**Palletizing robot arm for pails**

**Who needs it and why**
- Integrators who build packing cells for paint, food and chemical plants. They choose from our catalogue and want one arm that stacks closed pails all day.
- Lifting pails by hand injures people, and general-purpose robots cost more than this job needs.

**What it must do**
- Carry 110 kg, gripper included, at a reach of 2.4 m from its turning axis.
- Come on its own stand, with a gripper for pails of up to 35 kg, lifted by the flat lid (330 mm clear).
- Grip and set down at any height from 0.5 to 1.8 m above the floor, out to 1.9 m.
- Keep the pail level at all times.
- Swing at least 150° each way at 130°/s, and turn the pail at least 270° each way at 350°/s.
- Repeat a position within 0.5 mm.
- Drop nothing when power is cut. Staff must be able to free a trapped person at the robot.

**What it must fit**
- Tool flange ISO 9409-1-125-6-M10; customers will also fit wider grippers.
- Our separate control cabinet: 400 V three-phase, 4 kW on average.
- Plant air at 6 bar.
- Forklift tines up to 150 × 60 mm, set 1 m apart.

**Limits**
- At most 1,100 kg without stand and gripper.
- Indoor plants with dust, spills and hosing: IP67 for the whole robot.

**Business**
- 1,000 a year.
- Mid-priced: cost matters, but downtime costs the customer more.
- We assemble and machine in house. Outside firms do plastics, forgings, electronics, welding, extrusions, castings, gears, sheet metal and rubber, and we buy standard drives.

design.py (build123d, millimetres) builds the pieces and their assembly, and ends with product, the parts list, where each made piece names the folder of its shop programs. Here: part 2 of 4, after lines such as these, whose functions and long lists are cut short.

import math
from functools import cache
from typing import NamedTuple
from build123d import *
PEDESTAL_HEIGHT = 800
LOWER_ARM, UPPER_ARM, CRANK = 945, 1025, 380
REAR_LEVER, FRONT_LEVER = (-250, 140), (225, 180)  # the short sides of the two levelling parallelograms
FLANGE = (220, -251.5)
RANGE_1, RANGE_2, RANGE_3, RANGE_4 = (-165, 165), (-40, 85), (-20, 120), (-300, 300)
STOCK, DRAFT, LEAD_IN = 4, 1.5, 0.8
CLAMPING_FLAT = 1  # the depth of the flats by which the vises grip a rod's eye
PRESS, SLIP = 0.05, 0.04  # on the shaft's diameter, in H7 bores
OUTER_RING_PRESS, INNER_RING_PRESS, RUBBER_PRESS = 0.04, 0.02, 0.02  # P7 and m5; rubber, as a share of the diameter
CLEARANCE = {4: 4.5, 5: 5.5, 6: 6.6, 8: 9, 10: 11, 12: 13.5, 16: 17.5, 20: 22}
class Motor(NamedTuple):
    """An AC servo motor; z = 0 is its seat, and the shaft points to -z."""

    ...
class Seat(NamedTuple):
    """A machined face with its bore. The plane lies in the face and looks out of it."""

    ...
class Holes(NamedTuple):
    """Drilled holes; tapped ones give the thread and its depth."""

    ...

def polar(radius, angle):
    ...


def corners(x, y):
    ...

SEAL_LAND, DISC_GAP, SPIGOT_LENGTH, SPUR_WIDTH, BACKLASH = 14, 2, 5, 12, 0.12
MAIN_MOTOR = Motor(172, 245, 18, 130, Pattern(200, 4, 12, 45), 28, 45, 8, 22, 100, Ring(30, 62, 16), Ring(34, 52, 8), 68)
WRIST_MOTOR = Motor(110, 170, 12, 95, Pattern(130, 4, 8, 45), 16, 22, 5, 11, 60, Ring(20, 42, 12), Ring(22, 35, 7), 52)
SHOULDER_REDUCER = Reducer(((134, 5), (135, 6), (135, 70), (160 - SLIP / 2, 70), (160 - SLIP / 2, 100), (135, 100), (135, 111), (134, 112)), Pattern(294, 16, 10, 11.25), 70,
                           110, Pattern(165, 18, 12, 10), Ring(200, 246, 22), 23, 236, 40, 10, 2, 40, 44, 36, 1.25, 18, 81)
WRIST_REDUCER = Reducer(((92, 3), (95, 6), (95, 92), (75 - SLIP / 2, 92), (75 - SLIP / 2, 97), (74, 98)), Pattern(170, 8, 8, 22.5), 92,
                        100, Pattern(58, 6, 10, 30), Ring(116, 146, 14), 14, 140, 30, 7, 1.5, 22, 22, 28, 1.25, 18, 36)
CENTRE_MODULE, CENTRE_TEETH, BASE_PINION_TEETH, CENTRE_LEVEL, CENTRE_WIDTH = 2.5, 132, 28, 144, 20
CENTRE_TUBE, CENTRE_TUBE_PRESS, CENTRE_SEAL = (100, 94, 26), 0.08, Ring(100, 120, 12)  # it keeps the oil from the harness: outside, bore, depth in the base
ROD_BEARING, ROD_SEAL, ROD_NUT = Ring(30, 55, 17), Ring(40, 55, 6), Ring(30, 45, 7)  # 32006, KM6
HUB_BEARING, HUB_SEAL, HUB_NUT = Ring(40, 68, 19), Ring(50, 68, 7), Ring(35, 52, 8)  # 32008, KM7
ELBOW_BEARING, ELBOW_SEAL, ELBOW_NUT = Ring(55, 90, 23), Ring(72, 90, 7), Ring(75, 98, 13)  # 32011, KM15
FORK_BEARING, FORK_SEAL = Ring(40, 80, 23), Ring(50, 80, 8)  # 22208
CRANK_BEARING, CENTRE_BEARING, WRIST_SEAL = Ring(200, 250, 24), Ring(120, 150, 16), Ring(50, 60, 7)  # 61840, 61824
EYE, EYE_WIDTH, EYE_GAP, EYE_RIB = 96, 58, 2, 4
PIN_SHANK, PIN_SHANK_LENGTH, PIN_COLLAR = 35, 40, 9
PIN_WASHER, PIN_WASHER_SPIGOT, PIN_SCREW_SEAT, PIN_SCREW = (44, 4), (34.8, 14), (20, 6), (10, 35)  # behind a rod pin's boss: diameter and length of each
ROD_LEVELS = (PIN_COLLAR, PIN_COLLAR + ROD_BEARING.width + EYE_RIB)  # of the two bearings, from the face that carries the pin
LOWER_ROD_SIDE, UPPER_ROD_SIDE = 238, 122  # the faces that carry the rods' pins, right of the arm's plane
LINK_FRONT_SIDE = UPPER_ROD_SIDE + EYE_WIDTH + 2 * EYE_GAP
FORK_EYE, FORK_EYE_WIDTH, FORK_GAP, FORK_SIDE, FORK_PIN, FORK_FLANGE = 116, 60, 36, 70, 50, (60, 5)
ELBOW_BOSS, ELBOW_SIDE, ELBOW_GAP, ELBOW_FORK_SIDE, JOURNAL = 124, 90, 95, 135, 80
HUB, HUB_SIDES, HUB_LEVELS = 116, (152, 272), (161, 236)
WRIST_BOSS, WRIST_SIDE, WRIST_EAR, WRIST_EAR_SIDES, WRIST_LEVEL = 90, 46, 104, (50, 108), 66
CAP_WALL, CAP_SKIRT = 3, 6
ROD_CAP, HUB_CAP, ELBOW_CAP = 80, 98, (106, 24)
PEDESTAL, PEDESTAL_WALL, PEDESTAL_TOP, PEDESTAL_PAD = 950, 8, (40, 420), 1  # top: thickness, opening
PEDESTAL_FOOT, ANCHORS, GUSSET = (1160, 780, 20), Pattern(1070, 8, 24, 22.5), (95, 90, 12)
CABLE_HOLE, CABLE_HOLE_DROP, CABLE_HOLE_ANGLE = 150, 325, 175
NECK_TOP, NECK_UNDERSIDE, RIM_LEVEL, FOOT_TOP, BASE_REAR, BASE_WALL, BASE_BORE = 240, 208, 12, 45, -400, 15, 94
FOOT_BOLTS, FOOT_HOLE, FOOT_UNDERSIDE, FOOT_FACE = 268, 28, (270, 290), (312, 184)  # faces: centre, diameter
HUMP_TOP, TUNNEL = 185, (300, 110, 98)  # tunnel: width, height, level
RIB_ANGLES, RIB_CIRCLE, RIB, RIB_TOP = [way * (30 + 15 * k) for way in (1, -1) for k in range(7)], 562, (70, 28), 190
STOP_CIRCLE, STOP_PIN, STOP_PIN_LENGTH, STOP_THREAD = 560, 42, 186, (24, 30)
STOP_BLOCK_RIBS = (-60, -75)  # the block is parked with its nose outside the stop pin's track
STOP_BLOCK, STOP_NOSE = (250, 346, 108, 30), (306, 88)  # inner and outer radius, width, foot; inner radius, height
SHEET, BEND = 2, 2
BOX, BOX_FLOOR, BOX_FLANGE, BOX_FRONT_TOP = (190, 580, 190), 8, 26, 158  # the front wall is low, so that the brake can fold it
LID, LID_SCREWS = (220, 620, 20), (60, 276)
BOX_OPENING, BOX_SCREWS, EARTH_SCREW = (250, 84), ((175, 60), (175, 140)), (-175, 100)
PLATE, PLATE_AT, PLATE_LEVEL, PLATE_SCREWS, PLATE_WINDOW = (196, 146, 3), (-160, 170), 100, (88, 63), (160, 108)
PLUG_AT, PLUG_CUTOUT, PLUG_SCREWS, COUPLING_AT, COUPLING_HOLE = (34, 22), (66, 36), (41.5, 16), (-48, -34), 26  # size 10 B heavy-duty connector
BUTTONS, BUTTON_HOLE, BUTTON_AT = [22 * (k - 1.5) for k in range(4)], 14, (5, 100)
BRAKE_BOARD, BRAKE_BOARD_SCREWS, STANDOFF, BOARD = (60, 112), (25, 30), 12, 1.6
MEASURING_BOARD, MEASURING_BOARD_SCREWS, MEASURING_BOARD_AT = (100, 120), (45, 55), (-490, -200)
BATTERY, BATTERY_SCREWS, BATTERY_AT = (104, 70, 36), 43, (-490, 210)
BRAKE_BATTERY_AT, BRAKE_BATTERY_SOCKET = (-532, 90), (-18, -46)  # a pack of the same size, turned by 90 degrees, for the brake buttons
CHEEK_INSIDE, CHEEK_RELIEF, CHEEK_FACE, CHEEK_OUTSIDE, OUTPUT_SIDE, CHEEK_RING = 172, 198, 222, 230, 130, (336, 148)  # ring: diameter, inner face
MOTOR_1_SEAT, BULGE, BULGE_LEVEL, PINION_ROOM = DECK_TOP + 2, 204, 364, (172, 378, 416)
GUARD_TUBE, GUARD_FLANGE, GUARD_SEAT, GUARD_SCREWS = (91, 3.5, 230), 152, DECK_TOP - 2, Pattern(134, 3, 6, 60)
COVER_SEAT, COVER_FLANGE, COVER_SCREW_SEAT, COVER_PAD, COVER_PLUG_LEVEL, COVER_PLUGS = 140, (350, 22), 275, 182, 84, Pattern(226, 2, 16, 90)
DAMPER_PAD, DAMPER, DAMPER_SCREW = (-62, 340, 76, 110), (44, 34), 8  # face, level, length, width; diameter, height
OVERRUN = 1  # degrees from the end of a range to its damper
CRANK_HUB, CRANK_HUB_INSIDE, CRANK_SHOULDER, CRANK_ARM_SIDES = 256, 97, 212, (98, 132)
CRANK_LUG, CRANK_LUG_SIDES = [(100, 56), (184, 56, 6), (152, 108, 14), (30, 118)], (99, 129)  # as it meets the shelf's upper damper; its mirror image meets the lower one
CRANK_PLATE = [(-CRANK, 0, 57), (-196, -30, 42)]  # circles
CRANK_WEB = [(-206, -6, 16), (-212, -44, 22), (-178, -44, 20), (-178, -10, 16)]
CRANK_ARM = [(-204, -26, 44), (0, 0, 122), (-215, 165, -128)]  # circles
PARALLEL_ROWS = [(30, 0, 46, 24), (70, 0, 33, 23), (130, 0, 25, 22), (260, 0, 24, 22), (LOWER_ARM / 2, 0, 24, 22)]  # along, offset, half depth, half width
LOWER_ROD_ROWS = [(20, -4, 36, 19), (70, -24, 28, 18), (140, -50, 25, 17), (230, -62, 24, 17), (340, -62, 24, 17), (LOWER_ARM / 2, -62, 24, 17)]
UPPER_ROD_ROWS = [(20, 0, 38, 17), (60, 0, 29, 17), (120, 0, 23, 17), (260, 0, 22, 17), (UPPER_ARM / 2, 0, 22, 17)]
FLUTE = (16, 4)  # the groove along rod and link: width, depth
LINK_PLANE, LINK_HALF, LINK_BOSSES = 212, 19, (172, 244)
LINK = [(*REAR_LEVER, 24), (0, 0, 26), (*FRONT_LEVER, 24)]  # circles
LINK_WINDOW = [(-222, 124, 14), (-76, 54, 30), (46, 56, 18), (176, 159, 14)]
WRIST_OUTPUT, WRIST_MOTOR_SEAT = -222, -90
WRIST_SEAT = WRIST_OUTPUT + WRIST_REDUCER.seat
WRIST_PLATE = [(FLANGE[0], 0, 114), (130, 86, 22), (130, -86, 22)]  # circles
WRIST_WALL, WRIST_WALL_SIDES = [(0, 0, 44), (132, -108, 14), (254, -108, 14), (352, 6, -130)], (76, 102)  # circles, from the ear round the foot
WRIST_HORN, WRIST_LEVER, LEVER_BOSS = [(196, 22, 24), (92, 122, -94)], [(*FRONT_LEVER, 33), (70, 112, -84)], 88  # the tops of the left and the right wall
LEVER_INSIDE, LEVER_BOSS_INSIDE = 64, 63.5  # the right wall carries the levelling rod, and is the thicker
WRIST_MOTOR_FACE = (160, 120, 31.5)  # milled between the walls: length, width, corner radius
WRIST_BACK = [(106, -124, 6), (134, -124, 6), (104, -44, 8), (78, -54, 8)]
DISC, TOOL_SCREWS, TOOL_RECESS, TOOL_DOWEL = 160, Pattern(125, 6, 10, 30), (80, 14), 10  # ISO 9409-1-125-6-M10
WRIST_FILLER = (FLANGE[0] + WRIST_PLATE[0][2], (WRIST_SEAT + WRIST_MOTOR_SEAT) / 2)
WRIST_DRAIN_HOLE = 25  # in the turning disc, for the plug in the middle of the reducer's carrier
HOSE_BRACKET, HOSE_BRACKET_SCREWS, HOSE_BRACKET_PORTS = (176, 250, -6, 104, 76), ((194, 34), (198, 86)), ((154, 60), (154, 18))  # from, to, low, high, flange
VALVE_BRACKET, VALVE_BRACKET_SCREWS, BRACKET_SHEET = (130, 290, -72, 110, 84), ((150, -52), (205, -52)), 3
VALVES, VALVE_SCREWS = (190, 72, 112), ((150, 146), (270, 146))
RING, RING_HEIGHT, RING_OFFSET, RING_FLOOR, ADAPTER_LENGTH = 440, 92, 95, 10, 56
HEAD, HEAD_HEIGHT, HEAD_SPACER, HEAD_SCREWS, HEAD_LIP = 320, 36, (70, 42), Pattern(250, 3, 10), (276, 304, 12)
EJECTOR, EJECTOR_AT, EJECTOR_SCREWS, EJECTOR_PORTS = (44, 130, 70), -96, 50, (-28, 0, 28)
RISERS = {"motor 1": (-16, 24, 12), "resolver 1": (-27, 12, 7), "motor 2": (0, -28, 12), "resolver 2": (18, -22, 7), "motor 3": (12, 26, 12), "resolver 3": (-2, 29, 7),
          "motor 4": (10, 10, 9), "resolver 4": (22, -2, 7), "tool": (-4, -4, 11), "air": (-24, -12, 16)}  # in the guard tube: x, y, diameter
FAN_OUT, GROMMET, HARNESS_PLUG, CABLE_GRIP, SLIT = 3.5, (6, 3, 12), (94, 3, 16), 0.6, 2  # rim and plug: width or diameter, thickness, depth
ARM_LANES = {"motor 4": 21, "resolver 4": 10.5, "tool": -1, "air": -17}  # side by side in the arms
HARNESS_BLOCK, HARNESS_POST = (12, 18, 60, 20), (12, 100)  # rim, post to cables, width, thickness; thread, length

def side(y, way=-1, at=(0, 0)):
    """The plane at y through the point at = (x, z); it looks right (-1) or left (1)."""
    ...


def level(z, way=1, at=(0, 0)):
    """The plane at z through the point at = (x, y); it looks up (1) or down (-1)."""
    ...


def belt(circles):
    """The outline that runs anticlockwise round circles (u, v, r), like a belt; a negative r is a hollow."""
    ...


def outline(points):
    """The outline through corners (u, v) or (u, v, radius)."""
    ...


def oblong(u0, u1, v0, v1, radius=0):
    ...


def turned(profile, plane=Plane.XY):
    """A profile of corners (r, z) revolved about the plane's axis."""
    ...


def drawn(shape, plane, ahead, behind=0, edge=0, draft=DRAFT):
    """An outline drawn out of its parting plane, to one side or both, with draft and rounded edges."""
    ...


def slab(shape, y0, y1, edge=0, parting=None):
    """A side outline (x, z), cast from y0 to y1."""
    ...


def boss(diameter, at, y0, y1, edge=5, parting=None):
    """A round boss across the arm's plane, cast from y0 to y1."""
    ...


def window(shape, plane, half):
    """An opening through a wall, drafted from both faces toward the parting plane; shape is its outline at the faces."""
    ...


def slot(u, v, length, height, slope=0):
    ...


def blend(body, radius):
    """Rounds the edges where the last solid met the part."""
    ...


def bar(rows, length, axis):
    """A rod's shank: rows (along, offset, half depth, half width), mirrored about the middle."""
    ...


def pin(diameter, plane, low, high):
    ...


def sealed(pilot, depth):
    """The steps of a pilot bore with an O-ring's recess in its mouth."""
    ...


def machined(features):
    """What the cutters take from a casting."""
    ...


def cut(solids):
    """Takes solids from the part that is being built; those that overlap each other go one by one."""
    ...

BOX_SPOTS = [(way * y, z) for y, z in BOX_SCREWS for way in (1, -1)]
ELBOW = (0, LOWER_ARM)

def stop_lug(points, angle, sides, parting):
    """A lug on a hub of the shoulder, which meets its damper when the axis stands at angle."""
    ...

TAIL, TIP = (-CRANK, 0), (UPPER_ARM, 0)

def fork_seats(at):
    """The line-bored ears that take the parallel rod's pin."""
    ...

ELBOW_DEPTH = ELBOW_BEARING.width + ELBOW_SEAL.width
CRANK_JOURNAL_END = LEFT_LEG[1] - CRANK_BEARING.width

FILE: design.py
CRANK_PARTING = (CRANK_HUB_INSIDE + OUTPUT_SIDE) / 2


@cache
def crank_skin():
    hub, journal = CRANK_HUB / 2, CRANK_BEARING.bore / 2 + STOCK
    with BuildPart() as skin:
        add(turned([(0, CRANK_JOURNAL_END - STOCK), (journal + 2, CRANK_JOURNAL_END - STOCK), (journal + 3, CRANK_HUB_INSIDE), (hub - 0.5, CRANK_HUB_INSIDE, 3), (hub, CRANK_PARTING),
                    (hub - 0.5, OUTPUT_SIDE + STOCK, 3), (0, OUTPUT_SIDE + STOCK)], side(0, 1)))
        add(slab(belt(CRANK_ARM), *CRANK_ARM_SIDES, 8, CRANK_PARTING))
        add([stop_lug([(u, way * v, *r) for u, v, *r in CRANK_LUG], end + way * OVERRUN, CRANK_LUG_SIDES, CRANK_PARTING) for way, end in zip((-1, 1), RANGE_3)])
        add([slab(belt(CRANK_PLATE), FORK_GAP, FORK_SIDE - 2, 8), slab(belt(CRANK_PLATE), -FORK_SIDE + 2, -FORK_GAP, 8)])
        add(slab(belt(CRANK_WEB), -FORK_SIDE + 12, CRANK_PARTING + 4, 6, 60))
        add([boss(FORK_EYE - 30, TAIL, FORK_GAP + 6, FORK_SIDE + 3, 2), boss(FORK_EYE - 30, TAIL, -FORK_SIDE - 3, -FORK_GAP - 6, 2)])
    return skin.part


CRANK_CUTS = {
    "reducer seat": Seat(side(OUTPUT_SIDE, 1), CRANK_HUB + 4, ((SHOULDER_REDUCER.spigot, 8),), SHOULDER_REDUCER.spigot - 2 * STOCK),
    "screw seat": Seat(side(CRANK_JOURNAL_END), CRANK_SHOULDER + 6),
    "holes": Holes(side(OUTPUT_SIDE, 1), SHOULDER_REDUCER.output_screws.spots, CLEARANCE[12], OUTPUT_SIDE - CRANK_JOURNAL_END + 1, through=True),
    **fork_seats(TAIL),
}


def make_crank():
    journal = CRANK_BEARING.journal / 2
    with BuildPart() as crank:
        add(crank_skin())
        cut([pin(CRANK_CUTS["reducer seat"].cored, side(0, 1), 60, 140), *machined(CRANK_CUTS.values())])
        add(turned([(journal, 1), (journal + 12, 1), (journal + 12, -CRANK_BEARING.width), (journal, -CRANK_BEARING.width)], side(CRANK_JOURNAL_END)), mode=Mode.SUBTRACT)
    return crank.part


# ================================================================ Rods and triangular link; a rod's origin is the middle of its first eye
def eye_seats(at, way, name):
    """A levelling rod's eye: seal and bearing from the side of its pin (way), bearing, nut and cap from the other."""
    near = ROD_LEVELS[0] + ROD_BEARING.width - EYE_GAP
    return {f"{name} seal side": Seat(side(way * EYE_WIDTH / 2, way, at), EYE + 4, ((ROD_BEARING.seat, near), (ROD_BEARING.outside - 6, near + EYE_RIB + 1)), 41, 3),
            f"{name} cap side": Seat(side(-way * EYE_WIDTH / 2, -way, at), EYE + 4, ((ROD_BEARING.seat, EYE_WIDTH - near - EYE_RIB),), 41, 3)}


def rod_skin(rows, end, eye, width):
    """The shank, blended into its two eyes; one half is drawn and mirrored."""
    half, across, flat = width / 2 + 3, (0, 0, 1) if end[0] else (1, 0, 0), eye / 2 - CLAMPING_FLAT
    limits = (-eye, max(end) + eye), (-2 * eye if rows[-1][1] else -flat, flat)
    profile = [(0, 0), (eye / 2, 0), (eye / 2 - half * math.tan(math.radians(DRAFT)), half, 5), (0, half)]
    with BuildPart() as skin:
        add(bar(rows, max(end), "x" if end[0] else "z"))
        split(bisect_by=Plane.XZ)
        add([turned(profile, Plane((x, 0, z), across, (0, -1, 0))) for x, z in ((0, 0), end)])
        fillet([edge for edge in skin.edges(Select.NEW) if edge.center().Y < -0.01], half - 6 - rows[0][3])
        mirror(about=Plane.XZ)
        add(slab(oblong(*limits[not end[0]], *limits[bool(end[0])]), -eye, eye), mode=Mode.INTERSECT)
    return skin.part


def flutes(u, v, length, slope, middle, half):
    """The shallow grooves that run along both faces of a bar."""
    groove = drawn(slot(u, v, length, FLUTE[0] + 2, slope), side(half + 1), FLUTE[1] + 1, draft=40)
    return [Pos(0, middle) * groove, Pos(0, middle) * groove.mirror(Plane.XZ)]


@cache
def parallel_rod_skin():
    return rod_skin(PARALLEL_ROWS, ELBOW, FORK_EYE, FORK_EYE_WIDTH)


FORK_BEARING_DEPTH = (FORK_EYE_WIDTH + FORK_BEARING.width) / 2
PARALLEL_ROD_CUTS = {
    **{f"{name} right": Seat(side(-FORK_EYE_WIDTH / 2, -1, at), FORK_EYE + 4, ((FORK_BEARING.seat, FORK_BEARING_DEPTH), (FORK_BEARING.outside - 9, FORK_EYE_WIDTH - 9)), 63, 3)
       for name, at in (("lower", (0, 0)), ("upper", ELBOW))},
    **{f"{name} left": Seat(side(FORK_EYE_WIDTH / 2, 1, at), FORK_EYE + 4, ((FORK_SEAL.seat, FORK_SEAL.width + 2),), 63, 3) for name, at in (("lower", (0, 0)), ("upper", ELBOW))},
}


def make_parallel_rod():
    with BuildPart() as rod:
        add(parallel_rod_skin())
        cut(machined(PARALLEL_ROD_CUTS.values()))
    return rod.part


@cache
def lower_rod_skin():
    return rod_skin(LOWER_ROD_ROWS, ELBOW, EYE, EYE_WIDTH)


LOWER_ROD_CUTS = {**eye_seats((0, 0), 1, "lower"), **eye_seats(ELBOW, 1, "upper")}


def make_lower_rod():
    with BuildPart() as rod:
        add(lower_rod_skin())
        cut(machined(LOWER_ROD_CUTS.values()))
    return rod.part


@cache
def upper_rod_skin():
    with BuildPart() as skin:
        add(rod_skin(UPPER_ROD_ROWS, TIP, EYE, EYE_WIDTH))
        add(flutes(UPPER_ARM / 2, 0, UPPER_ARM - 160, 0, 0, UPPER_ROD_ROWS[0][3]), mode=Mode.SUBTRACT)
    return skin.part


UPPER_ROD_CUTS = {**eye_seats((0, 0), -1, "rear"), **eye_seats(TIP, 1, "front")}


def make_upper_rod():
    with BuildPart() as rod:
        add(upper_rod_skin())
        cut(machined(UPPER_ROD_CUTS.values()))
    return rod.part


@cache
def link_skin():
    (x0, z0), (x1, z1) = REAR_LEVER, FRONT_LEVER
    with BuildPart() as skin:
        add(slab(belt(LINK), -LINK_PLANE - LINK_HALF, -LINK_PLANE + LINK_HALF, 8))
        add(window(outline(LINK_WINDOW), side(-LINK_PLANE), LINK_HALF + 1), mode=Mode.SUBTRACT)
        fillet([edge for face in skin.faces().filter_by(Axis.Y) for wire in face.inner_wires() for edge in wire.edges()], 8)
        add(flutes((x0 + x1) / 2, (z0 + z1) / 2 + 3, x1 - x0 - 130, math.degrees(math.atan2(z1 - z0, x1 - x0)), -LINK_PLANE, LINK_HALF), mode=Mode.SUBTRACT)
        add(boss(HUB, (0, 0), -HUB_SIDES[1] - 3, -HUB_SIDES[0] + 3, 7, -LINK_PLANE))
        blend(skin, 10)
        add([boss(EYE - 4, REAR_LEVER, -LOWER_ROD_SIDE - 3, -LINK_BOSSES[0], 4, -LINK_PLANE), boss(EYE - 10, FRONT_LEVER, -LINK_BOSSES[1], -LINK_FRONT_SIDE + 3, 6, -LINK_PLANE)])
        blend(skin, 5)
    return skin.part


LINK_CUTS = {
    "hub inside": Seat(side(-HUB_SIDES[0], 1), HUB + 4, ((HUB_BEARING.seat, HUB_LEVELS[0] + HUB_BEARING.width - HUB_SIDES[0]),), 58, 3),
    "hub outside": Seat(side(-HUB_SIDES[1]), HUB + 4, ((HUB_BEARING.seat, HUB_SIDES[1] - HUB_LEVELS[1]),), 58, 3),
    "rear pin": Seat(side(-LOWER_ROD_SIDE, -1, REAR_LEVER), EYE, ((PIN_SHANK, LOWER_ROD_SIDE - LINK_BOSSES[0] + 1),), PIN_SHANK - 2 * STOCK, 3),
    "front pin": Seat(side(-LINK_FRONT_SIDE, 1, FRONT_LEVER), EYE - 6, ((PIN_SHANK, LINK_BOSSES[1] - LINK_FRONT_SIDE + 1),), PIN_SHANK - 2 * STOCK, 3),
}


def make_triangular_link():
    with BuildPart() as link:
        add(link_skin())
        cut([pin(LINK_CUTS["hub inside"].cored, side(0), *HUB_SIDES), *machined(LINK_CUTS.values())])
    return link.part


# ================================================================ Wrist housing: its origin on the wrist pivot
FLANGE_AXIS = (FLANGE[0], 0)


@cache
def wrist_housing_skin():
    inside, outside = WRIST_WALL_SIDES
    middle = (WRIST_SEAT + WRIST_MOTOR_SEAT) / 2
    parting, walls = (inside + outside) / 2, []
    for top, face in ((WRIST_HORN, inside), (WRIST_LEVER, LEVER_INSIDE)):
        with BuildPart() as wall:
            add(slab(belt(WRIST_WALL + top), face, outside, 10, parting))
            add(boss(WRIST_EAR, (0, 0), WRIST_EAR_SIDES[0], WRIST_EAR_SIDES[1] + 3, 4, parting))
            if top is WRIST_LEVER:
                add(boss(LEVER_BOSS, FRONT_LEVER, LEVER_BOSS_INSIDE, UPPER_ROD_SIDE + 3, 4, parting))
            blend(wall, 4)
        walls.append(wall.part)
    with BuildPart() as skin:
        add([walls[0], walls[1].mirror(Plane.XZ)])
        add(drawn(belt(WRIST_PLATE), level(middle), WRIST_MOTOR_SEAT + 3 - middle, middle - WRIST_SEAT + 3, edge=8))
        add(slab(outline(WRIST_BACK), -inside - 8, inside + 8))
    return skin.part


WRIST_FILLER_PLANE = Plane((WRIST_FILLER[0], 0, WRIST_FILLER[1]), (0, 1, 0), (1, 0, 0))
WRIST_HOUSING_CUTS = {
    **{f"{name} ear": Seat(side(way * WRIST_EAR_SIDES[1], way), WRIST_EAR + 2, ((HUB_BEARING.seat, WRIST_EAR_SIDES[1] - WRIST_LEVEL), (WRIST_SEAL.seat, WRIST_EAR_SIDES[1] - WRIST_EAR_SIDES[0] + 1)), 52, 3)
       for name, way in (("right", -1), ("left", 1))},
    "lever pin": Seat(side(-UPPER_ROD_SIDE, -1, FRONT_LEVER), LEVER_BOSS + 2, ((PIN_SHANK, UPPER_ROD_SIDE - LEVER_INSIDE + 1),), PIN_SHANK - 2 * STOCK, 3),
    "reducer seat": Seat(level(WRIST_SEAT, -1, FLANGE_AXIS), 196, (*sealed(WRIST_REDUCER.pilot, 8), (WRIST_MOTOR.spigot, WRIST_MOTOR_SEAT - WRIST_SEAT + 4)), WRIST_MOTOR.spigot - 2 * STOCK, 3),
    "reducer threads": Holes(level(WRIST_SEAT, -1, FLANGE_AXIS), WRIST_REDUCER.case_screws.spots, 8, 19, True),
    "motor threads": Holes(level(WRIST_MOTOR_SEAT, at=FLANGE_AXIS), WRIST_MOTOR.screws.spots, 8, 20, True),
    "filler thread": Holes(WRIST_FILLER_PLANE, [(0, 0)], 12, 16, True),
    "oil way": Holes(WRIST_FILLER_PLANE, [(0, 0)], 8, WRIST_PLATE[0][2] - WRIST_MOTOR.spigot / 2 + 2, through=True),
    **{f"{name} bracket threads": Holes(side(way * WRIST_WALL_SIDES[1], way), [(u, -way * v) for u, v in spots], 10, WRIST_WALL_SIDES[1] - inside + 1, True, True)
       for name, way, inside, spots in (("right", -1, LEVER_INSIDE, VALVE_BRACKET_SCREWS + HOSE_BRACKET_SCREWS), ("left", 1, WRIST_WALL_SIDES[0], VALVE_BRACKET_SCREWS + HOSE_BRACKET_SCREWS[:1]))},
}


def make_wrist_housing():
    """The casting is heat-treated to T6 before it is machined."""
    with BuildPart() as housing:
        add(wrist_housing_skin())
        with BuildSketch(level(WRIST_MOTOR_SEAT, at=FLANGE_AXIS)):
            RectangleRounded(*WRIST_MOTOR_FACE)
        extrude(amount=STOCK, mode=Mode.SUBTRACT)
        cut(machined(WRIST_HOUSING_CUTS.values()))
    return housing.part


# ================================================================ Pedestal
SHELL_LENGTH = PEDESTAL_HEIGHT + PEDESTAL_PAD - PEDESTAL_TOP[0] - PEDESTAL_FOOT[2]
SHELL_RADIUS = PEDESTAL / 2 - PEDESTAL_WALL
SHELL_NEUTRAL = SHELL_RADIUS - PEDESTAL_WALL / 2
CABLE_HOLE_LEVEL = PEDESTAL_HEIGHT - CABLE_HOLE_DROP - PEDESTAL_FOOT[2]
PEDESTAL_CUTS = {
    **{f"pad {k}": Seat(level(0, at=at), FOOT_UNDERSIDE[1], stock=PEDESTAL_PAD) for k, at in enumerate(corners(FOOT_UNDERSIDE[0], FOOT_UNDERSIDE[0]))},
    "threads": Holes(level(0), corners(FOOT_BOLTS, FOOT_BOLTS), 24, PEDESTAL_TOP[0], True, True),
}


def make_pedestal_top():
    with BuildPart() as top:
        with BuildSketch(level(PEDESTAL_PAD)):
            Circle(PEDESTAL / 2)
            Circle(PEDESTAL_TOP[1] / 2, mode=Mode.SUBTRACT)
        extrude(amount=-PEDESTAL_TOP[0])
        cut(machined(PEDESTAL_CUTS.values()))
    return top.part


def make_pedestal_shell():
    """Rolled from plate, its seam at +x; the cable hole is cut in the flat, so its edge stands square to the shell."""
    flat = [polar(CABLE_HOLE / 2, angle) for angle in range(0, 360, 15)]
    with BuildPart() as shell:
        with BuildSketch():
            Circle(SHELL_RADIUS)
            Circle(SHELL_RADIUS - PEDESTAL_WALL, mode=Mode.SUBTRACT)
        extrude(amount=SHELL_LENGTH)
        ends = [Wire([Edge.make_spline([(-x, x * math.tan(u / SHELL_NEUTRAL), CABLE_HOLE_LEVEL + v) for u, v in flat], periodic=True)]) for x in (SHELL_NEUTRAL - 30, SHELL_NEUTRAL + 20)]
        add(Solid.make_loft(ends, ruled=True), mode=Mode.SUBTRACT)
    return shell.part


def make_pedestal_foot():
    with BuildPart() as foot:
        with BuildSketch():
            Circle(PEDESTAL_FOOT[0] / 2)
            Circle(PEDESTAL_FOOT[1] / 2, mode=Mode.SUBTRACT)
            with Locations(ANCHORS.spots):
                Circle(FOOT_HOLE / 2, mode=Mode.SUBTRACT)
        extrude(amount=PEDESTAL_FOOT[2])
    return foot.part


GUSSET_OUTLINE = [(14, 0), (GUSSET[0], 0), (GUSSET[0], 18), (18, GUSSET[1]), (0, GUSSET[1]), (0, 14)]


def make_gusset():
    with BuildPart() as gusset:
        extrude(outline(GUSSET_OUTLINE), GUSSET[2])
    return gusset.part


# ================================================================ Stops, tubes, harness holders, caps
STOP_BLOCK_SCREWS = [polar(RIB_CIRCLE / 2, angle - sum(STOP_BLOCK_RIBS) / 2) for angle in STOP_BLOCK_RIBS]
STOP_BLOCK_CUTS = {
    "seat": Seat(level(0, -1, (sum(STOP_BLOCK[:2]) / 2, 0)), 150, stock=3),
    "spot faces": Holes(level(STOP_BLOCK[3] + 1.5), STOP_BLOCK_SCREWS, 21, 1.5),
    "holes": Holes(level(STOP_BLOCK[3]), STOP_BLOCK_SCREWS, CLEARANCE[12], STOP_BLOCK[3] + 1, through=True),
}


def stop_block_skin():
    (inner, outer, width, foot), (nose, height) = STOP_BLOCK, STOP_NOSE
    with BuildPart() as skin:
        add(drawn(oblong(inner, outer, -width / 2, width / 2, 8), level(-3), height + 3, edge=4))
        extrude(side(0) * outline([(inner, foot + 1.5), (nose, foot + 1.5, 6), (nose + 2, height), (inner, height)]), width, both=True, mode=Mode.SUBTRACT)
    return skin.part


def make_stop_block():
    with BuildPart() as block:
        add(stop_block_skin())
        cut(machined(STOP_BLOCK_CUTS.values()))
    return block.part


STOP_FLATS = (36, 24)  # across, length
STOP_PIN_PROFILE = [(0, 0), (STOP_PIN / 2 - 1, 0), (STOP_PIN / 2, 1), (STOP_PIN / 2, STOP_PIN_LENGTH - 1), (STOP_PIN / 2 - 1, STOP_PIN_LENGTH), (9.8, STOP_PIN_LENGTH), (9.8, STOP_PIN_LENGTH + 6), (STOP_THREAD[0] / 2, STOP_PIN_LENGTH + 6),
                    (STOP_THREAD[0] / 2, STOP_PIN_LENGTH + STOP_THREAD[1] - 2), (STOP_THREAD[0] / 2 - 2, STOP_PIN_LENGTH + STOP_THREAD[1]), (0, STOP_PIN_LENGTH + STOP_THREAD[1])]


def make_stop_pin():
    with BuildPart() as stop:
        add(turned(STOP_PIN_PROFILE))
        with Locations((STOP_FLATS[0] / 2 + 5, 0, 0), (-STOP_FLATS[0] / 2 - 5, 0, 0)):
            Box(10, STOP_PIN, 2 * STOP_FLATS[1], mode=Mode.SUBTRACT)
    return stop.part


CENTRE_TUBE_LENGTH = GUARD_SEAT - 1 - NECK_TOP + CENTRE_TUBE[2]
CENTRE_TUBE_RADIUS = (CENTRE_TUBE[0] + CENTRE_TUBE_PRESS) / 2
CENTRE_TUBE_PROFILE = [(CENTRE_TUBE[1] / 2, 0), (CENTRE_TUBE_RADIUS - 0.6, 0), (CENTRE_TUBE_RADIUS, 2), (CENTRE_TUBE_RADIUS, CENTRE_TUBE_LENGTH - 2),
                       (CENTRE_TUBE_RADIUS - 0.6, CENTRE_TUBE_LENGTH), (CENTRE_TUBE[1] / 2, CENTRE_TUBE_LENGTH)]


def make_centre_tube():
    """It is pressed into the base; the frame's lip seal runs on its upper end."""
    return shaft(CENTRE_TUBE_PROFILE)


def make_guard_tube():
    """It lines the centre tube, and turns with the frame."""
    (diameter, wall, length), lean = GUARD_TUBE, GUARD_TUBE[2] * math.tan(math.radians(0.6))
    radius = diameter / 2
    with BuildPart() as tube:
        add(turned([(radius - lean, -length), (radius, 0), (GUARD_FLANGE / 2, 0), (GUARD_FLANGE / 2 - 0.05, wall), (radius - wall, wall, 3), (radius - wall - lean, -length)]))
        with Locations(GUARD_SCREWS.spots):
            Cylinder(CLEARANCE[6] / 2, 4 * wall, mode=Mode.SUBTRACT)
    return tube.part


def cable_hole(name, u, v, slit_to=None):
    """A hole that grips a cable of the harness, with a slit to lay it in by."""
    hole = Pos(u, v) * Circle((RISERS[name][2] - CABLE_GRIP) / 2, mode=Mode.PRIVATE)
    if slit_to:
        (u0, u1), (v0, v1) = [(min(ends), max(ends)) if ends[0] != ends[1] else (ends[0] - SLIT / 2, ends[0] + SLIT / 2) for ends in zip((u, v), slit_to)]
        hole += oblong(u0, u1, v0, v1)
    return hole


def make_harness_plug():
    """It holds the harness in the top of the guard tube."""
    (diameter, rim, depth), grip = HARNESS_PLUG, (GUARD_TUBE[0] / 2 - GUARD_TUBE[1]) * (1 + RUBBER_PRESS)
    holes = [cable_hole(name, x, y) for name, (x, y, _) in RISERS.items()]
    with BuildPart() as plug:
        add(turned([(0, rim), (diameter / 2 - 0.1, rim, 1.5), (diameter / 2, 0), (grip, 0), (grip - 0.2, 2 - depth), (grip - 1.5, -depth), (0, -depth)]))
        extrude([hole.face() for hole in holes], depth + 1, both=True, mode=Mode.SUBTRACT)
    return plug.part


GROMMET_LANES = {name: (FAN_OUT * y, -x) for name, (x, y, _) in RISERS.items()}


def make_box_grommet():
    """It lines the box's opening and holds the harness there; z = 0 lies on the sheet's inner face."""
    (rim, thickness, depth), (width, height) = GROMMET, BOX_OPENING
    grown = lambda more: oblong(-width / 2 - more, width / 2 + more, -height / 2 - more, height / 2 + more, OPENING_RADIUS + more)
    holes = [cable_hole(name, u, v, (u, math.copysign(height, v))) for name, (u, v) in GROMMET_LANES.items()]
    with BuildPart() as grommet:
        extrude(grown(rim), -thickness)
        extrude(grown(0.8), 2 * SHEET)
        extrude(level(2 * SHEET) * grown(0.8), depth - 2 * SHEET, taper=12)
        extrude([hole.face() for hole in holes], depth + 1, both=True, mode=Mode.SUBTRACT)
    return grommet.part


def make_harness_block():
    """It grips its post, which lies along y, and holds the four cables that run up the arms."""
    rim, reach, width, thickness = HARNESS_BLOCK
    holes = [cable_hole(name, reach, lane, (reach + rim + 1, lane)) for name, lane in ARM_LANES.items()]
    with BuildPart() as block:
        add(drawn(oblong(-rim, reach + rim, -width / 2, width / 2, 3), Plane.XY, thickness / 2, thickness / 2))
        extrude([hole.face() for hole in holes], thickness, both=True, mode=Mode.SUBTRACT)
        add(pin(HARNESS_POST[0] - CABLE_GRIP, side(0), -width, width), mode=Mode.SUBTRACT)
    return block.part


def cap(diameter, bore):
    """A rubber end cover whose skirt is pressed into a bearing bore; z = 0 is the face that it lies on."""
    skirt = bore / 2 * (1 + RUBBER_PRESS)
    with BuildPart() as body:
        add(turned([(0, CAP_WALL), (diameter / 2 - 0.1, CAP_WALL, 1.5), (diameter / 2, 0), (skirt, 0), (skirt, 1.5 - CAP_SKIRT), (skirt - 1, -CAP_SKIRT), (skirt - 2.8, -CAP_SKIRT), (skirt - 3, 0, 0.8), (0, 0)]))
    return body.part


def make_rod_cap():
    return cap(ROD_CAP, ROD_BEARING.outside)


def make_hub_cap():
    return cap(HUB_CAP, HUB_BEARING.outside)


def make_elbow_cap():
    """A cup, pressed over the left ring nut."""
    grip, (diameter, height) = ELBOW_NUT.outside / 2 * (1 - RUBBER_PRESS), ELBOW_CAP
    with BuildPart() as cup:
        add(turned([(0, height), (diameter / 2 - 0.8, height, 5), (diameter / 2, 0), (grip + 1.4, 0), (grip, 2), (grip, ELBOW_NUT.width), (grip - 0.3, height - CAP_WALL, 2), (0, height - CAP_WALL)]))
    return cup.part


DAMPER_FLOOR = 7


def make_damper():
    (diameter, height), hole = DAMPER, DAMPER_SCREW / 2 + 0.1
    with BuildPart() as damper:
        add(turned([(hole, 0), (diameter / 2, 0), (diameter / 2 - 2, height, 4), (9.5, height, 1), (9, DAMPER_FLOOR), (hole, DAMPER_FLOOR)]))
    return damper.part


# ================================================================ Pins, journals and shafts
NUT_PITCH, RELIEF = 1.5, 3


def nut_end(journal, start, nut, end):
    """The run of a shaft's outline from a bearing journal over a relief to the end of its lock nut's thread."""
    thread, root = nut.bore / 2, nut.bore / 2 - 1.2
    return [(journal, start - 1 - LEAD_IN), (journal - LEAD_IN, start - 1), (root, start - 1), (root, start + RELIEF - 1), (thread, start + RELIEF - 1), (thread, end - 1.2), (root, end), (0, end)]


ROD_NUT_LEVEL, HUB_NUT_LEVEL, WRIST_NUT_LEVEL = ROD_LEVELS[1] + ROD_BEARING.width, HUB_LEVELS[1] + HUB_BEARING.width, WRIST_LEVEL + HUB_BEARING.width
ROD_PIN_PROFILE = [(0, -PIN_SHANK_LENGTH), (PIN_SHANK / 2 - 1, -PIN_SHANK_LENGTH), ((PIN_SHANK + PRESS) / 2, 1 - PIN_SHANK_LENGTH), ((PIN_SHANK + PRESS) / 2, 0), (ROD_SEAL.bore / 2, 0),
                   (ROD_SEAL.bore / 2, PIN_COLLAR - 0.5), (ROD_SEAL.bore / 2 - 0.5, PIN_COLLAR), (ROD_BEARING.journal / 2, PIN_COLLAR), *nut_end(ROD_BEARING.journal / 2, ROD_NUT_LEVEL, ROD_NUT, ROD_NUT_LEVEL + ROD_NUT.width + 2)]
ROD_PIN_THREAD = Holes(level(-PIN_SHANK_LENGTH, -1), [(0, 0)], PIN_SCREW[0], 26, True)

PIN_WASHER_PROFILE = [(PIN_SCREW_SEAT[0] / 2, -PIN_WASHER[1]), (PIN_WASHER[0] / 2 - LEAD_IN, -PIN_WASHER[1]), (PIN_WASHER[0] / 2, LEAD_IN - PIN_WASHER[1]), (PIN_WASHER[0] / 2, 0), (PIN_WASHER_SPIGOT[0] / 2, 0),
                      (PIN_WASHER_SPIGOT[0] / 2, PIN_WASHER_SPIGOT[1] - LEAD_IN), (PIN_WASHER_SPIGOT[0] / 2 - LEAD_IN, PIN_WASHER_SPIGOT[1]), (CLEARANCE[PIN_SCREW[0]] / 2, PIN_WASHER_SPIGOT[1]),
                      (CLEARANCE[PIN_SCREW[0]] / 2, PIN_SCREW_SEAT[1]), (PIN_SCREW_SEAT[0] / 2, PIN_SCREW_SEAT[1])]
JOURNAL_END, JOURNAL_THREAD_END, TIE_BOLT, TIE_BOLT_LENGTH, TIE_SEAT = ELBOW_SIDE - ELBOW_DEPTH, ELBOW_FORK_SIDE + ELBOW_NUT.width + 1, 20, 220, 122
JOURNAL_PROFILE = [(ELBOW_BEARING.bore / 2 - LEAD_IN, JOURNAL_END), (ELBOW_BEARING.journal / 2, JOURNAL_END + LEAD_IN), (ELBOW_BEARING.journal / 2, JOURNAL_END + ELBOW_BEARING.width),
                   (ELBOW_SEAL.bore / 2 - LEAD_IN, JOURNAL_END + ELBOW_BEARING.width), (ELBOW_SEAL.bore / 2, JOURNAL_END + ELBOW_BEARING.width + LEAD_IN), (ELBOW_SEAL.bore / 2, ELBOW_GAP),
                   (JOURNAL / 2 - LEAD_IN, ELBOW_GAP), ((JOURNAL - SLIP) / 2, ELBOW_GAP + LEAD_IN), ((JOURNAL - SLIP) / 2, ELBOW_FORK_SIDE - 4), (ELBOW_NUT.bore / 2 - 1.5, ELBOW_FORK_SIDE - 4),
                   (ELBOW_NUT.bore / 2 - 1.5, ELBOW_FORK_SIDE), (ELBOW_NUT.bore / 2, ELBOW_FORK_SIDE), (ELBOW_NUT.bore / 2, JOURNAL_THREAD_END - 1.5), (ELBOW_NUT.bore / 2 - 1.5, JOURNAL_THREAD_END)]
LEFT_JOURNAL_PROFILE = [(CLEARANCE[TIE_BOLT] / 2, JOURNAL_END), *JOURNAL_PROFILE, (28, JOURNAL_THREAD_END), (28, TIE_SEAT), (CLEARANCE[TIE_BOLT] / 2, TIE_SEAT)]
RIGHT_JOURNAL_PROFILE = [(0, JOURNAL_END), *JOURNAL_PROFILE, (HUB_SEAL.bore / 2, JOURNAL_THREAD_END), (HUB_SEAL.bore / 2, HUB_LEVELS[0] - 0.5), (HUB_SEAL.bore / 2 - 0.5, HUB_LEVELS[0]),
                         (HUB_BEARING.journal / 2, HUB_LEVELS[0]), *nut_end(HUB_BEARING.journal / 2, HUB_NUT_LEVEL, HUB_NUT, HUB_NUT_LEVEL + HUB_NUT.width + 2)]
TIE_THREAD = Holes(level(JOURNAL_END, -1), [(0, 0)], TIE_BOLT, 40, True)
WRIST_SHAFT_HALF = [((WRIST_SEAL.bore + PRESS) / 2, WRIST_LEVEL - 2), (WRIST_SEAL.bore / 2 - 1, WRIST_LEVEL - 1), (HUB_BEARING.journal / 2, WRIST_LEVEL - 1),
                    *nut_end(HUB_BEARING.journal / 2, WRIST_NUT_LEVEL, HUB_NUT, WRIST_NUT_LEVEL + HUB_NUT.width + 2)]
WRIST_SHAFT_PROFILE = [*[(r, -z) for r, z in WRIST_SHAFT_HALF[::-1]], *WRIST_SHAFT_HALF]
FORK_PIN_END, FORK_PLUG, SLEEVE_FLOOR = 46, (20, 20), (48, 58)
FORK_PIN_PROFILE = [(0, -FORK_SIDE), (FORK_FLANGE[0] / 2 - 0.5, -FORK_SIDE), (FORK_FLANGE[0] / 2, 0.5 - FORK_SIDE), (FORK_FLANGE[0] / 2, FORK_FLANGE[1] - FORK_SIDE), ((FORK_PIN + PRESS) / 2, FORK_FLANGE[1] - FORK_SIDE),
                    ((FORK_PIN + PRESS) / 2, -FORK_BEARING.width / 2 - 1), (FORK_PIN / 2 - 1, -FORK_BEARING.width / 2), (FORK_BEARING.journal / 2, -FORK_BEARING.width / 2),
                    (FORK_BEARING.journal / 2, FORK_PIN_END - 1), (FORK_BEARING.bore / 2 - 1, FORK_PIN_END), (0, FORK_PIN_END)]
FORK_PIN_HOLES = [Holes(level(-FORK_SIDE, -1), [(0, 0)], *FORK_PLUG), Holes(level(FORK_PIN_END), [(0, 0)], 10, 22, True)]
FORK_SLEEVE_PROFILE = [((FORK_BEARING.journal + SLIP) / 2 + 0.5, FORK_BEARING.width / 2), (FORK_PIN / 2 - 1, FORK_BEARING.width / 2), ((FORK_PIN - SLIP) / 2, FORK_BEARING.width / 2 + 1), ((FORK_PIN - SLIP) / 2, FORK_SIDE - 0.5),
                       (FORK_PIN / 2 - 0.5, FORK_SIDE), (10, FORK_SIDE), (10, SLEEVE_FLOOR[1]), (CLEARANCE[10] / 2, SLEEVE_FLOOR[1]), (CLEARANCE[10] / 2, SLEEVE_FLOOR[0]),
                       ((FORK_BEARING.journal + SLIP) / 2, SLEEVE_FLOOR[0]), ((FORK_BEARING.journal + SLIP) / 2, FORK_BEARING.width / 2 + 0.5)]


def shaft(profile, *holes):
    with BuildPart() as body:
        with BuildSketch(Plane.XZ):
            add(outline(profile))
        revolve(axis=Axis.Z)
        cut(machined(holes))
    return body.part


def make_rod_pin():
    return shaft(ROD_PIN_PROFILE, ROD_PIN_THREAD)


def make_rod_pin_washer():
    """Its screw draws a rod pin's collar against the boss; z = 0 lies on the back of the boss."""
    return shaft(PIN_WASHER_PROFILE)


def make_left_journal():
    return shaft(LEFT_JOURNAL_PROFILE)


def make_right_journal():
    return shaft(RIGHT_JOURNAL_PROFILE, TIE_THREAD)


def make_wrist_shaft():
    return shaft(WRIST_SHAFT_PROFILE)


def make_fork_pin():
    return shaft(FORK_PIN_PROFILE, *FORK_PIN_HOLES)


def make_fork_sleeve():
    return shaft(FORK_SLEEVE_PROFILE)


# ================================================================ Gears
def teeth(module, count, turn=0):
    """An involute spur gear of 20 degrees, with a tooth on the x axis."""
    pitch, pressure = module * count / 2, math.radians(20)
    base, tip, root = pitch * math.cos(pressure), pitch + module, pitch - 1.25 * module
    involute = lambda radius: math.tan(a := math.acos(min(base / radius, 1))) - a
    half = lambda radius: math.degrees((math.pi * module / 2 - BACKLASH) / (2 * pitch) + involute(pitch) - involute(radius))
    start, edges = max(base, root), []
    for k in range(count):
        middle, step = turn + 360 * k / count, 360 / count
        for way in (-1, 1):
            edges.append(Edge.make_three_point_arc(*[polar(radius, middle + way * half(radius)) for radius in (start, (start + tip) / 2, tip)]))
            if start > root:
                edges.append(Edge.make_line(*[polar(radius, middle + way * half(start)) for radius in (root, start)]))
        edges.append(Edge.make_three_point_arc(*[polar(tip, middle + way * half(tip)) for way in (-1, 0, 1)]))
        edges.append(Edge.make_three_point_arc(*[polar(root, angle) for angle in (middle + half(start), middle + step / 2, middle + step - half(start))]))
    face = Face(Wire(edges))
    return face if face.normal_at().Z > 0 else -face


class Pinion(NamedTuple):
    """A pinion, keyed and screwed to its motor's shaft; z = 0 is the motor's seat."""

    motor: Motor
    module: float
    teeth: int
    width: float
    tip: float  # from the motor's seat
    hub: float
    screw: int
    screw_length: int
    floor: float = 3  # of the hub, under the shaft's end

    @property
    def hub_end(self):
        return self.motor.shaft_length + 1 + self.floor

    @property
    def screw_seat(self):
        return min(self.motor.shaft_length + self.screw_length - 2 * self.screw, self.tip)

    @property
    def profile(self):
        blank, root, hub_end = self.module * (self.teeth + 2) / 2, self.module * (self.teeth - 2.5) / 2 - 0.4, self.hub_end
        outside = [(self.hub / 2, -hub_end), (root, -hub_end), (root, self.width - self.tip)] if root < self.hub / 2 else [(self.hub / 2, self.width - self.tip)]
        hole, head = CLEARANCE[self.screw] / 2, self.screw + 1
        tip = [(head, -self.tip), (head, -self.screw_seat), (hole, -self.screw_seat)] if self.screw_seat < self.tip else [(hole, -self.tip)]
        return [(self.motor.shaft / 2 + 0.5, -SHAFT_COLLAR), (self.hub / 2, -SHAFT_COLLAR), *outside, (blank, self.width - self.tip), (blank, -self.tip), *tip,
                (hole, -self.motor.shaft_length - 1), (self.motor.shaft / 2, -self.motor.shaft_length - 1), (self.motor.shaft / 2, -SHAFT_COLLAR - 0.5)]


SHAFT_COLLAR = 7
SHOULDER_MOTOR_LEVEL, WRIST_MOTOR_LEVEL = CHEEK_OUTSIDE + COVER_SEAT - OUTPUT_SIDE, WRIST_MOTOR_SEAT - WRIST_OUTPUT
BASE_PINION = Pinion(MAIN_MOTOR, CENTRE_MODULE, BASE_PINION_TEETH, CENTRE_WIDTH + 2, MOTOR_1_SEAT - NECK_TOP - CENTRE_LEVEL + 1, 44, 8, 25)
SHOULDER_PINION = Pinion(MAIN_MOTOR, SHOULDER_REDUCER.module, SHOULDER_REDUCER.input_teeth, SPUR_WIDTH + 4, SHOULDER_MOTOR_LEVEL - SHOULDER_REDUCER.gear_level + 2, 44, 8, 100, floor=12)
WRIST_PINION = Pinion(WRIST_MOTOR, WRIST_REDUCER.module, WRIST_REDUCER.input_teeth, SPUR_WIDTH + 1, WRIST_MOTOR_LEVEL - WRIST_REDUCER.gear_level + 1, 28, 5, 40)


def pinion(size):
    motor = size.motor
    with BuildPart() as body:
        add(turned(size.profile))
        with BuildSketch(level(-size.tip)):
            Circle(size.module * size.teeth)
            add(teeth(size.module, size.teeth), mode=Mode.SUBTRACT)
        extrude(amount=size.width, mode=Mode.SUBTRACT)
        extrude(level(-SHAFT_COLLAR) * oblong(0, motor.shaft / 2 + 0.4 * motor.key, -motor.key / 2, motor.key / 2), -motor.key_length - 4, mode=Mode.SUBTRACT)
    return body.part


def make_base_pinion():
    return pinion(BASE_PINION)


def make_shoulder_pinion():
    return pinion(SHOULDER_PINION)


def make_wrist_pinion():
    return pinion(WRIST_PINION)


# ================================================================ Turning disc and tool; z = 0 is the tool flange's face
DISC_THICKNESS = WRIST_OUTPUT - FLANGE[1]
DISC_PROFILE = [(WRIST_DRAIN_HOLE / 2, TOOL_RECESS[1]), (TOOL_RECESS[0] / 2, TOOL_RECESS[1]), (TOOL_RECESS[0] / 2, LEAD_IN), (TOOL_RECESS[0] / 2 + LEAD_IN, 0), (DISC / 2 - 1, 0), (DISC / 2, 1), (DISC / 2, DISC_THICKNESS - 1),
                (DISC / 2 - 1, DISC_THICKNESS), (WRIST_REDUCER.spigot / 2 + LEAD_IN, DISC_THICKNESS), (WRIST_REDUCER.spigot / 2, DISC_THICKNESS - LEAD_IN),
                (WRIST_REDUCER.spigot / 2, DISC_THICKNESS - SPIGOT_LENGTH), (WRIST_DRAIN_HOLE / 2, DISC_THICKNESS - SPIGOT_LENGTH)]
DISC_CUTS = {
    "reducer holes": Holes(level(TOOL_RECESS[1], -1), WRIST_REDUCER.output_screws.spots, CLEARANCE[10], DISC_THICKNESS - SPIGOT_LENGTH - TOOL_RECESS[1] + 1, through=True),
    "tool threads": Holes(level(0, -1), TOOL_SCREWS.spots, 10, 19, True),
    "dowel hole": Holes(level(0, -1), [(TOOL_SCREWS.circle / 2, 0)], TOOL_DOWEL, 14),
}
ADAPTER_PROFILE = [(25, 3.5), (TOOL_RECESS[0] / 2 - LEAD_IN, 3.5), ((TOOL_RECESS[0] - SLIP) / 2, 3.5 - LEAD_IN), ((TOOL_RECESS[0] - SLIP) / 2, 0), (DISC / 2 - 3, 0), (DISC / 2 - 2, -1), (DISC / 2 - 2, 1 - ADAPTER_LENGTH),
                   (DISC / 2 - 3, -ADAPTER_LENGTH), (25, -ADAPTER_LENGTH)]
ADAPTER_CUTS = {"holes": Holes(level(0), TOOL_SCREWS.spots, CLEARANCE[10], ADAPTER_LENGTH + 1, through=True), "dowel hole": Holes(level(0), [(TOOL_SCREWS.circle / 2, 0)], TOOL_DOWEL + 0.2, 14)}
SPACER_PROFILE = [(5.5, 0), (HEAD_SPACER[0] / 2 - 1, 0), (HEAD_SPACER[0] / 2, 1), (HEAD_SPACER[0] / 2, HEAD_SPACER[1] - 1), (HEAD_SPACER[0] / 2 - 1, HEAD_SPACER[1]), (5.5, HEAD_SPACER[1])]
HEAD_RECESS = 20  # the head's rim stops the foam at a squeeze of 38%
HEAD_PROFILE = [(0, 0), (HEAD / 2 - 2, 0), (HEAD / 2, -2), (HEAD / 2, 1 - HEAD_HEIGHT), (HEAD / 2 - 1, -HEAD_HEIGHT), (HEAD_LIP[1] / 2, -HEAD_HEIGHT), (HEAD_LIP[1] / 2, HEAD_RECESS - HEAD_HEIGHT), (0, HEAD_RECESS - HEAD_HEIGHT)]
HEAD_PORT = polar(110, -60)
FLOOR_THREADS = Holes(level(RING_FLOOR), HEAD_SCREWS.spots, 10, RING_FLOOR, True, True)
HEAD_CUTS = {"holes": Holes(level(0), HEAD_SCREWS.spots, CLEARANCE[10], HEAD_HEIGHT - HEAD_RECESS + 1, through=True), "port": Holes(level(0), [HEAD_PORT], 16, HEAD_HEIGHT - HEAD_RECESS + 1, True, True)}
RING_SHEET = 2
FLOOR_HOLES = [*[(x - RING_OFFSET, y, CLEARANCE[10]) for x, y in TOOL_SCREWS.spots],
               *[(EJECTOR_AT - RING_OFFSET, way * EJECTOR_SCREWS, CLEARANCE[8]) for way in (1, -1)], *[(EJECTOR_AT - RING_OFFSET, y, 18) for y in EJECTOR_PORTS],
               *[(*polar(130, angle), 110) for angle in (60, -60)], (30, 0, 60)]


def make_turning_disc():
    return shaft(DISC_PROFILE, *DISC_CUTS.values())


def make_tool_adapter():
    return shaft(ADAPTER_PROFILE, *ADAPTER_CUTS.values())


def make_head_spacer():
    return shaft(SPACER_PROFILE)


def make_suction_head():
    return shaft(HEAD_PROFILE, *HEAD_CUTS.values())


def make_ring_floor():
    with BuildPart() as floor:
        with BuildSketch():
            Circle(RING / 2 - RING_SHEET - 0.2)
            for x, y, diameter in FLOOR_HOLES:
                with Locations((x, y)):
                    Circle(diameter / 2, mode=Mode.SUBTRACT)
        extrude(amount=RING_FLOOR)
        cut(machined([FLOOR_THREADS]))
    return floor.part


def make_ring_band():
    with BuildPart() as band:
        with BuildSketch():
            Circle(RING / 2)
            Circle(RING / 2 - RING_SHEET, mode=Mode.SUBTRACT)
        extrude(amount=RING_HEIGHT)
    return band.part


# ================================================================ Sheet metal
def folded(path, sheet):
    """The section of a sheet whose outside follows path, anticlockwise, round square bends."""
    ways = [(Vector(b) - Vector(a)).normalized() for a, b in zip(path, path[1:])]
    inward = [Vector(-way.Y, way.X) * sheet for way in ways]
    inside = [Vector(p) + shift for p, shift in zip(path, [inward[0], *[a + b for a, b in zip(inward, inward[1:])], inward[-1]])]
    rounded = lambda points, radius: [(*tuple(p)[:2], radius * (0 < k < len(path) - 1)) for k, p in enumerate(points)]
    return outline(rounded(path, 2 * sheet) + rounded(inside, sheet)[::-1])


CLINCH_HOLE, STANDOFF_HOLE = 6.4, 4.2
BOX_MIDDLE = BASE_REAR - BOX[0] / 2
PLATE_SPOTS = [(at + y, PLATE_LEVEL + z) for at in PLATE_AT for y, z in corners(*PLATE_SCREWS)]
BRAKE_BOARD_SPOTS = [(BUTTON_AT[0] + y, BUTTON_AT[1] + z) for y, z in corners(*BRAKE_BOARD_SCREWS)]
MEASURING_BOARD_SPOTS = [(MEASURING_BOARD_AT[0] + x, MEASURING_BOARD_AT[1] + y) for x, y in corners(*MEASURING_BOARD_SCREWS)]
BATTERY_SPOTS = [*[(BATTERY_AT[0] + way * BATTERY_SCREWS, BATTERY_AT[1]) for way in (1, -1)], *[(BRAKE_BATTERY_AT[0], BRAKE_BATTERY_AT[1] + way * BATTERY_SCREWS) for way in (1, -1)]]
LID_SPOTS = [(BOX_MIDDLE + x, y) for x, y in corners(*LID_SCREWS)]
# Openings of each face: (u, v, diameter) or (u, v, width, height)
BOX_FRONT = [(0, TUNNEL[2], *BOX_OPENING), *[(*spot, CLEARANCE[8]) for spot in (*BOX_SPOTS, EARTH_SCREW)]]
BOX_REAR = [*[(at, PLATE_LEVEL, *PLATE_WINDOW) for at in PLATE_AT], *[(*spot, CLINCH_HOLE) for spot in PLATE_SPOTS], *[(*spot, STANDOFF_HOLE) for spot in BRAKE_BOARD_SPOTS],
            *[(BUTTON_AT[0], BUTTON_AT[1] + z, BUTTON_HOLE) for z in BUTTONS]]
BOX_BOTTOM = [*[(*spot, STANDOFF_HOLE) for spot in MEASURING_BOARD_SPOTS], *[(*spot, CLINCH_HOLE) for spot in BATTERY_SPOTS]]
BOX_TOP = [(*spot, CLINCH_HOLE) for spot in LID_SPOTS]
PLATE_OPENINGS = [(*PLUG_AT, *PLUG_CUTOUT), *[(PLUG_AT[0] + u, PLUG_AT[1] + v, CLEARANCE[4]) for u, v in corners(*PLUG_SCREWS)], (*COUPLING_AT, COUPLING_HOLE), *[(*spot, 6) for spot in corners(*PLATE_SCREWS)]]
OPENING_RADIUS = 4


def pierce(openings, plane, depth):
    """Cuts round and oblong openings through the sheet that lies about plane."""
    faces = [Face(Wire.make_circle(size[0] / 2, level(0, at=(u, v)))) if len(size) == 1 else Pos(u, v) * oblong(-size[0] / 2, size[0] / 2, -size[1] / 2, size[1] / 2, OPENING_RADIUS) for u, v, *size in openings]
    extrude([plane * face for face in faces], depth, both=True, mode=Mode.SUBTRACT)


def make_connector_box():
    """With its lid it sheds drips and dust, but it has no gaskets"""
    (depth, width, height), rear, bend = BOX, BASE_REAR - BOX[0], SHEET + BEND
    top = BOX_FLOOR + height
    with BuildPart() as box:
        extrude(side(0) * folded([(rear, top), (rear, BOX_FLOOR), (BASE_REAR, BOX_FLOOR), (BASE_REAR, BOX_FRONT_TOP)], SHEET), width / 2 - bend, both=True)
        ends = [(BOX_FLANGE - width / 2, top), (-width / 2, top), (-width / 2, BOX_FLOOR), (width / 2, BOX_FLOOR), (width / 2, top), (width / 2 - BOX_FLANGE, top)]
        extrude(Plane.YZ.offset(BOX_MIDDLE) * folded(ends, SHEET), depth / 2 - bend, both=True)
        pierce(BOX_FRONT, Plane.YZ.offset(BASE_REAR), 3)
        pierce(BOX_REAR, Plane.YZ.offset(rear), 3)
        pierce(BOX_BOTTOM, level(BOX_FLOOR), 3)
        pierce(BOX_TOP, level(top), 3)
    return box.part


LID_OPENINGS = [(x - BASE_REAR, y, 6) for x, y in LID_SPOTS]
LID_OUTLINE = [(-SHEET - BEND, -LID[1] / 2), (-SHEET - BEND, LID[1] / 2), (-LID[0], LID[1] / 2, LID[2]), (-LID[0], -LID[1] / 2, LID[2])]
LID_LIP = BOX_FLOOR + BOX[2] - BOX_FRONT_TOP - 1


def make_box_lid():
    """Its lip closes the box above the front wall."""
    with BuildPart() as lid:
        extrude(outline(LID_OUTLINE), SHEET)
        extrude(side(0) * folded([(0, -LID_LIP), (0, SHEET), (-20, SHEET)], SHEET), BOX[1] / 2 - SHEET - BEND, both=True)
        pierce(LID_OPENINGS, Plane.XY, 4)
    return lid.part


def make_connector_plate():
    with BuildPart() as plate:
        with BuildSketch():
            RectangleRounded(*PLATE[:2], 6)
        extrude(amount=PLATE[2])
        pierce(PLATE_OPENINGS, Plane.XY, 4)
    return plate.part


def make_hose_bracket():
    start, end, low, high, flange = HOSE_BRACKET
    face = -WRIST_WALL_SIDES[1]
    with BuildPart() as bracket:
        extrude(level(low) * folded([(end, face - flange), (end, face), (start, face)], BRACKET_SHEET), high - low)
        pierce([(*spot, CLEARANCE[10]) for spot in HOSE_BRACKET_SCREWS], side(face), 4)
        pierce([(-y, z, COUPLING_HOLE) for y, z in HOSE_BRACKET_PORTS], Plane.YZ.offset(end), 4)
    return bracket.part


def make_valve_bracket():
    start, end, low, high, shelf = VALVE_BRACKET
    face = WRIST_WALL_SIDES[1]
    with BuildPart() as bracket:
        extrude(Plane.YZ.offset(start) * folded([(face + shelf, high), (face, high), (face, low)], BRACKET_SHEET), end - start)
        pierce([(*spot, CLEARANCE[10]) for spot in VALVE_BRACKET_SCREWS], side(face), 4)
        pierce([(*spot, CLEARANCE[6]) for spot in VALVE_SCREWS], level(high), 4)
    return bracket.part


def board(size, screws):
    with BuildPart() as bare:
        with BuildSketch():
            Rectangle(*size)
            with Locations(corners(*screws)):
                Circle(1.6, mode=Mode.SUBTRACT)
        extrude(amount=BOARD)
    return bare.part


def make_brake_release_board():
    return board(BRAKE_BOARD, BRAKE_BOARD_SCREWS)


def make_measuring_board():
    return board(MEASURING_BOARD, MEASURING_BOARD_SCREWS)


# ================================================================ Standard parts
SOCKET_HEAD = {3: (5.5, 2.5), 4: (7, 3), 5: (8.5, 4), 6: (10, 5), 8: (13, 6), 10: (16, 8), 12: (18, 10), 16: (24, 14)}  # ISO 4762: head, key
HEXAGON = {16: (24, 10), 20: (30, 12.5), 24: (36, 15)}  # across flats, height


def hexagon(across, low, high):
    with BuildPart() as prism:
        with BuildSketch(level(low)):
            RegularPolygon(across / 2, 6, major_radius=False)
        extrude(amount=high - low)
    return prism.part


def shank(thread, length):
    tip = min(0.6, 0.12 * thread)
    return [(thread / 2, 0), (thread / 2, tip - length), (thread / 2 - tip, -length), (0, -length)]


@cache
def cap_screw(thread, length):
    head, key = SOCKET_HEAD[thread]
    with BuildPart() as screw:
        add(turned([(0, thread), (head / 2 - 0.09 * thread, thread), (head / 2, 0.9 * thread), (head / 2, 0), *shank(thread, length)]))
        add(hexagon(key, 0.45 * thread, thread), mode=Mode.SUBTRACT)
    return screw.part


@cache
def hex_bolt(thread, length):
    across, height = HEXAGON[thread]
    with BuildPart() as bolt:
        add(hexagon(across, -length, height))
        add(turned([(0, height), (across / 2, height), (0.58 * across, 0.85 * height), (0.58 * across, 0.15 * height), (across / 2, 0), *shank(thread, length)]), mode=Mode.INTERSECT)
    return bolt.part


@cache
def button_screw(length):
    """ISO 7380 M5."""
    with BuildPart() as screw:
        add(turned([(0, 2.75), (1.9, 2.75), (4.3, 1.1), (4.75, 0.4), (4.75, 0), *shank(5, length)]))
        add(hexagon(3, 0.8, 3), mode=Mode.SUBTRACT)
    return screw.part


def set_screw(thread, length):
    with BuildPart() as screw:
        add(turned([(0, 0), *shank(thread, length)]))
        add(hexagon(thread / 2, -8, 0), mode=Mode.SUBTRACT)
    return screw.part


def make_clinch_nut():
    return shaft([(2.5, -0.9), (CLINCH_HOLE / 2, -0.9), (CLINCH_HOLE / 2, 0), (4.35, 0), (4.35, 2), (2.5, 2)])


def tube(bore, outside, low, high):
    return shaft([(bore / 2, low), (outside / 2, low), (outside / 2, high), (bore / 2, high)])


def hex_nut(thread, across, height):
    with BuildPart() as nut:
        add(hexagon(across, 0, height))
        Hole(thread / 2)
    return nut.part
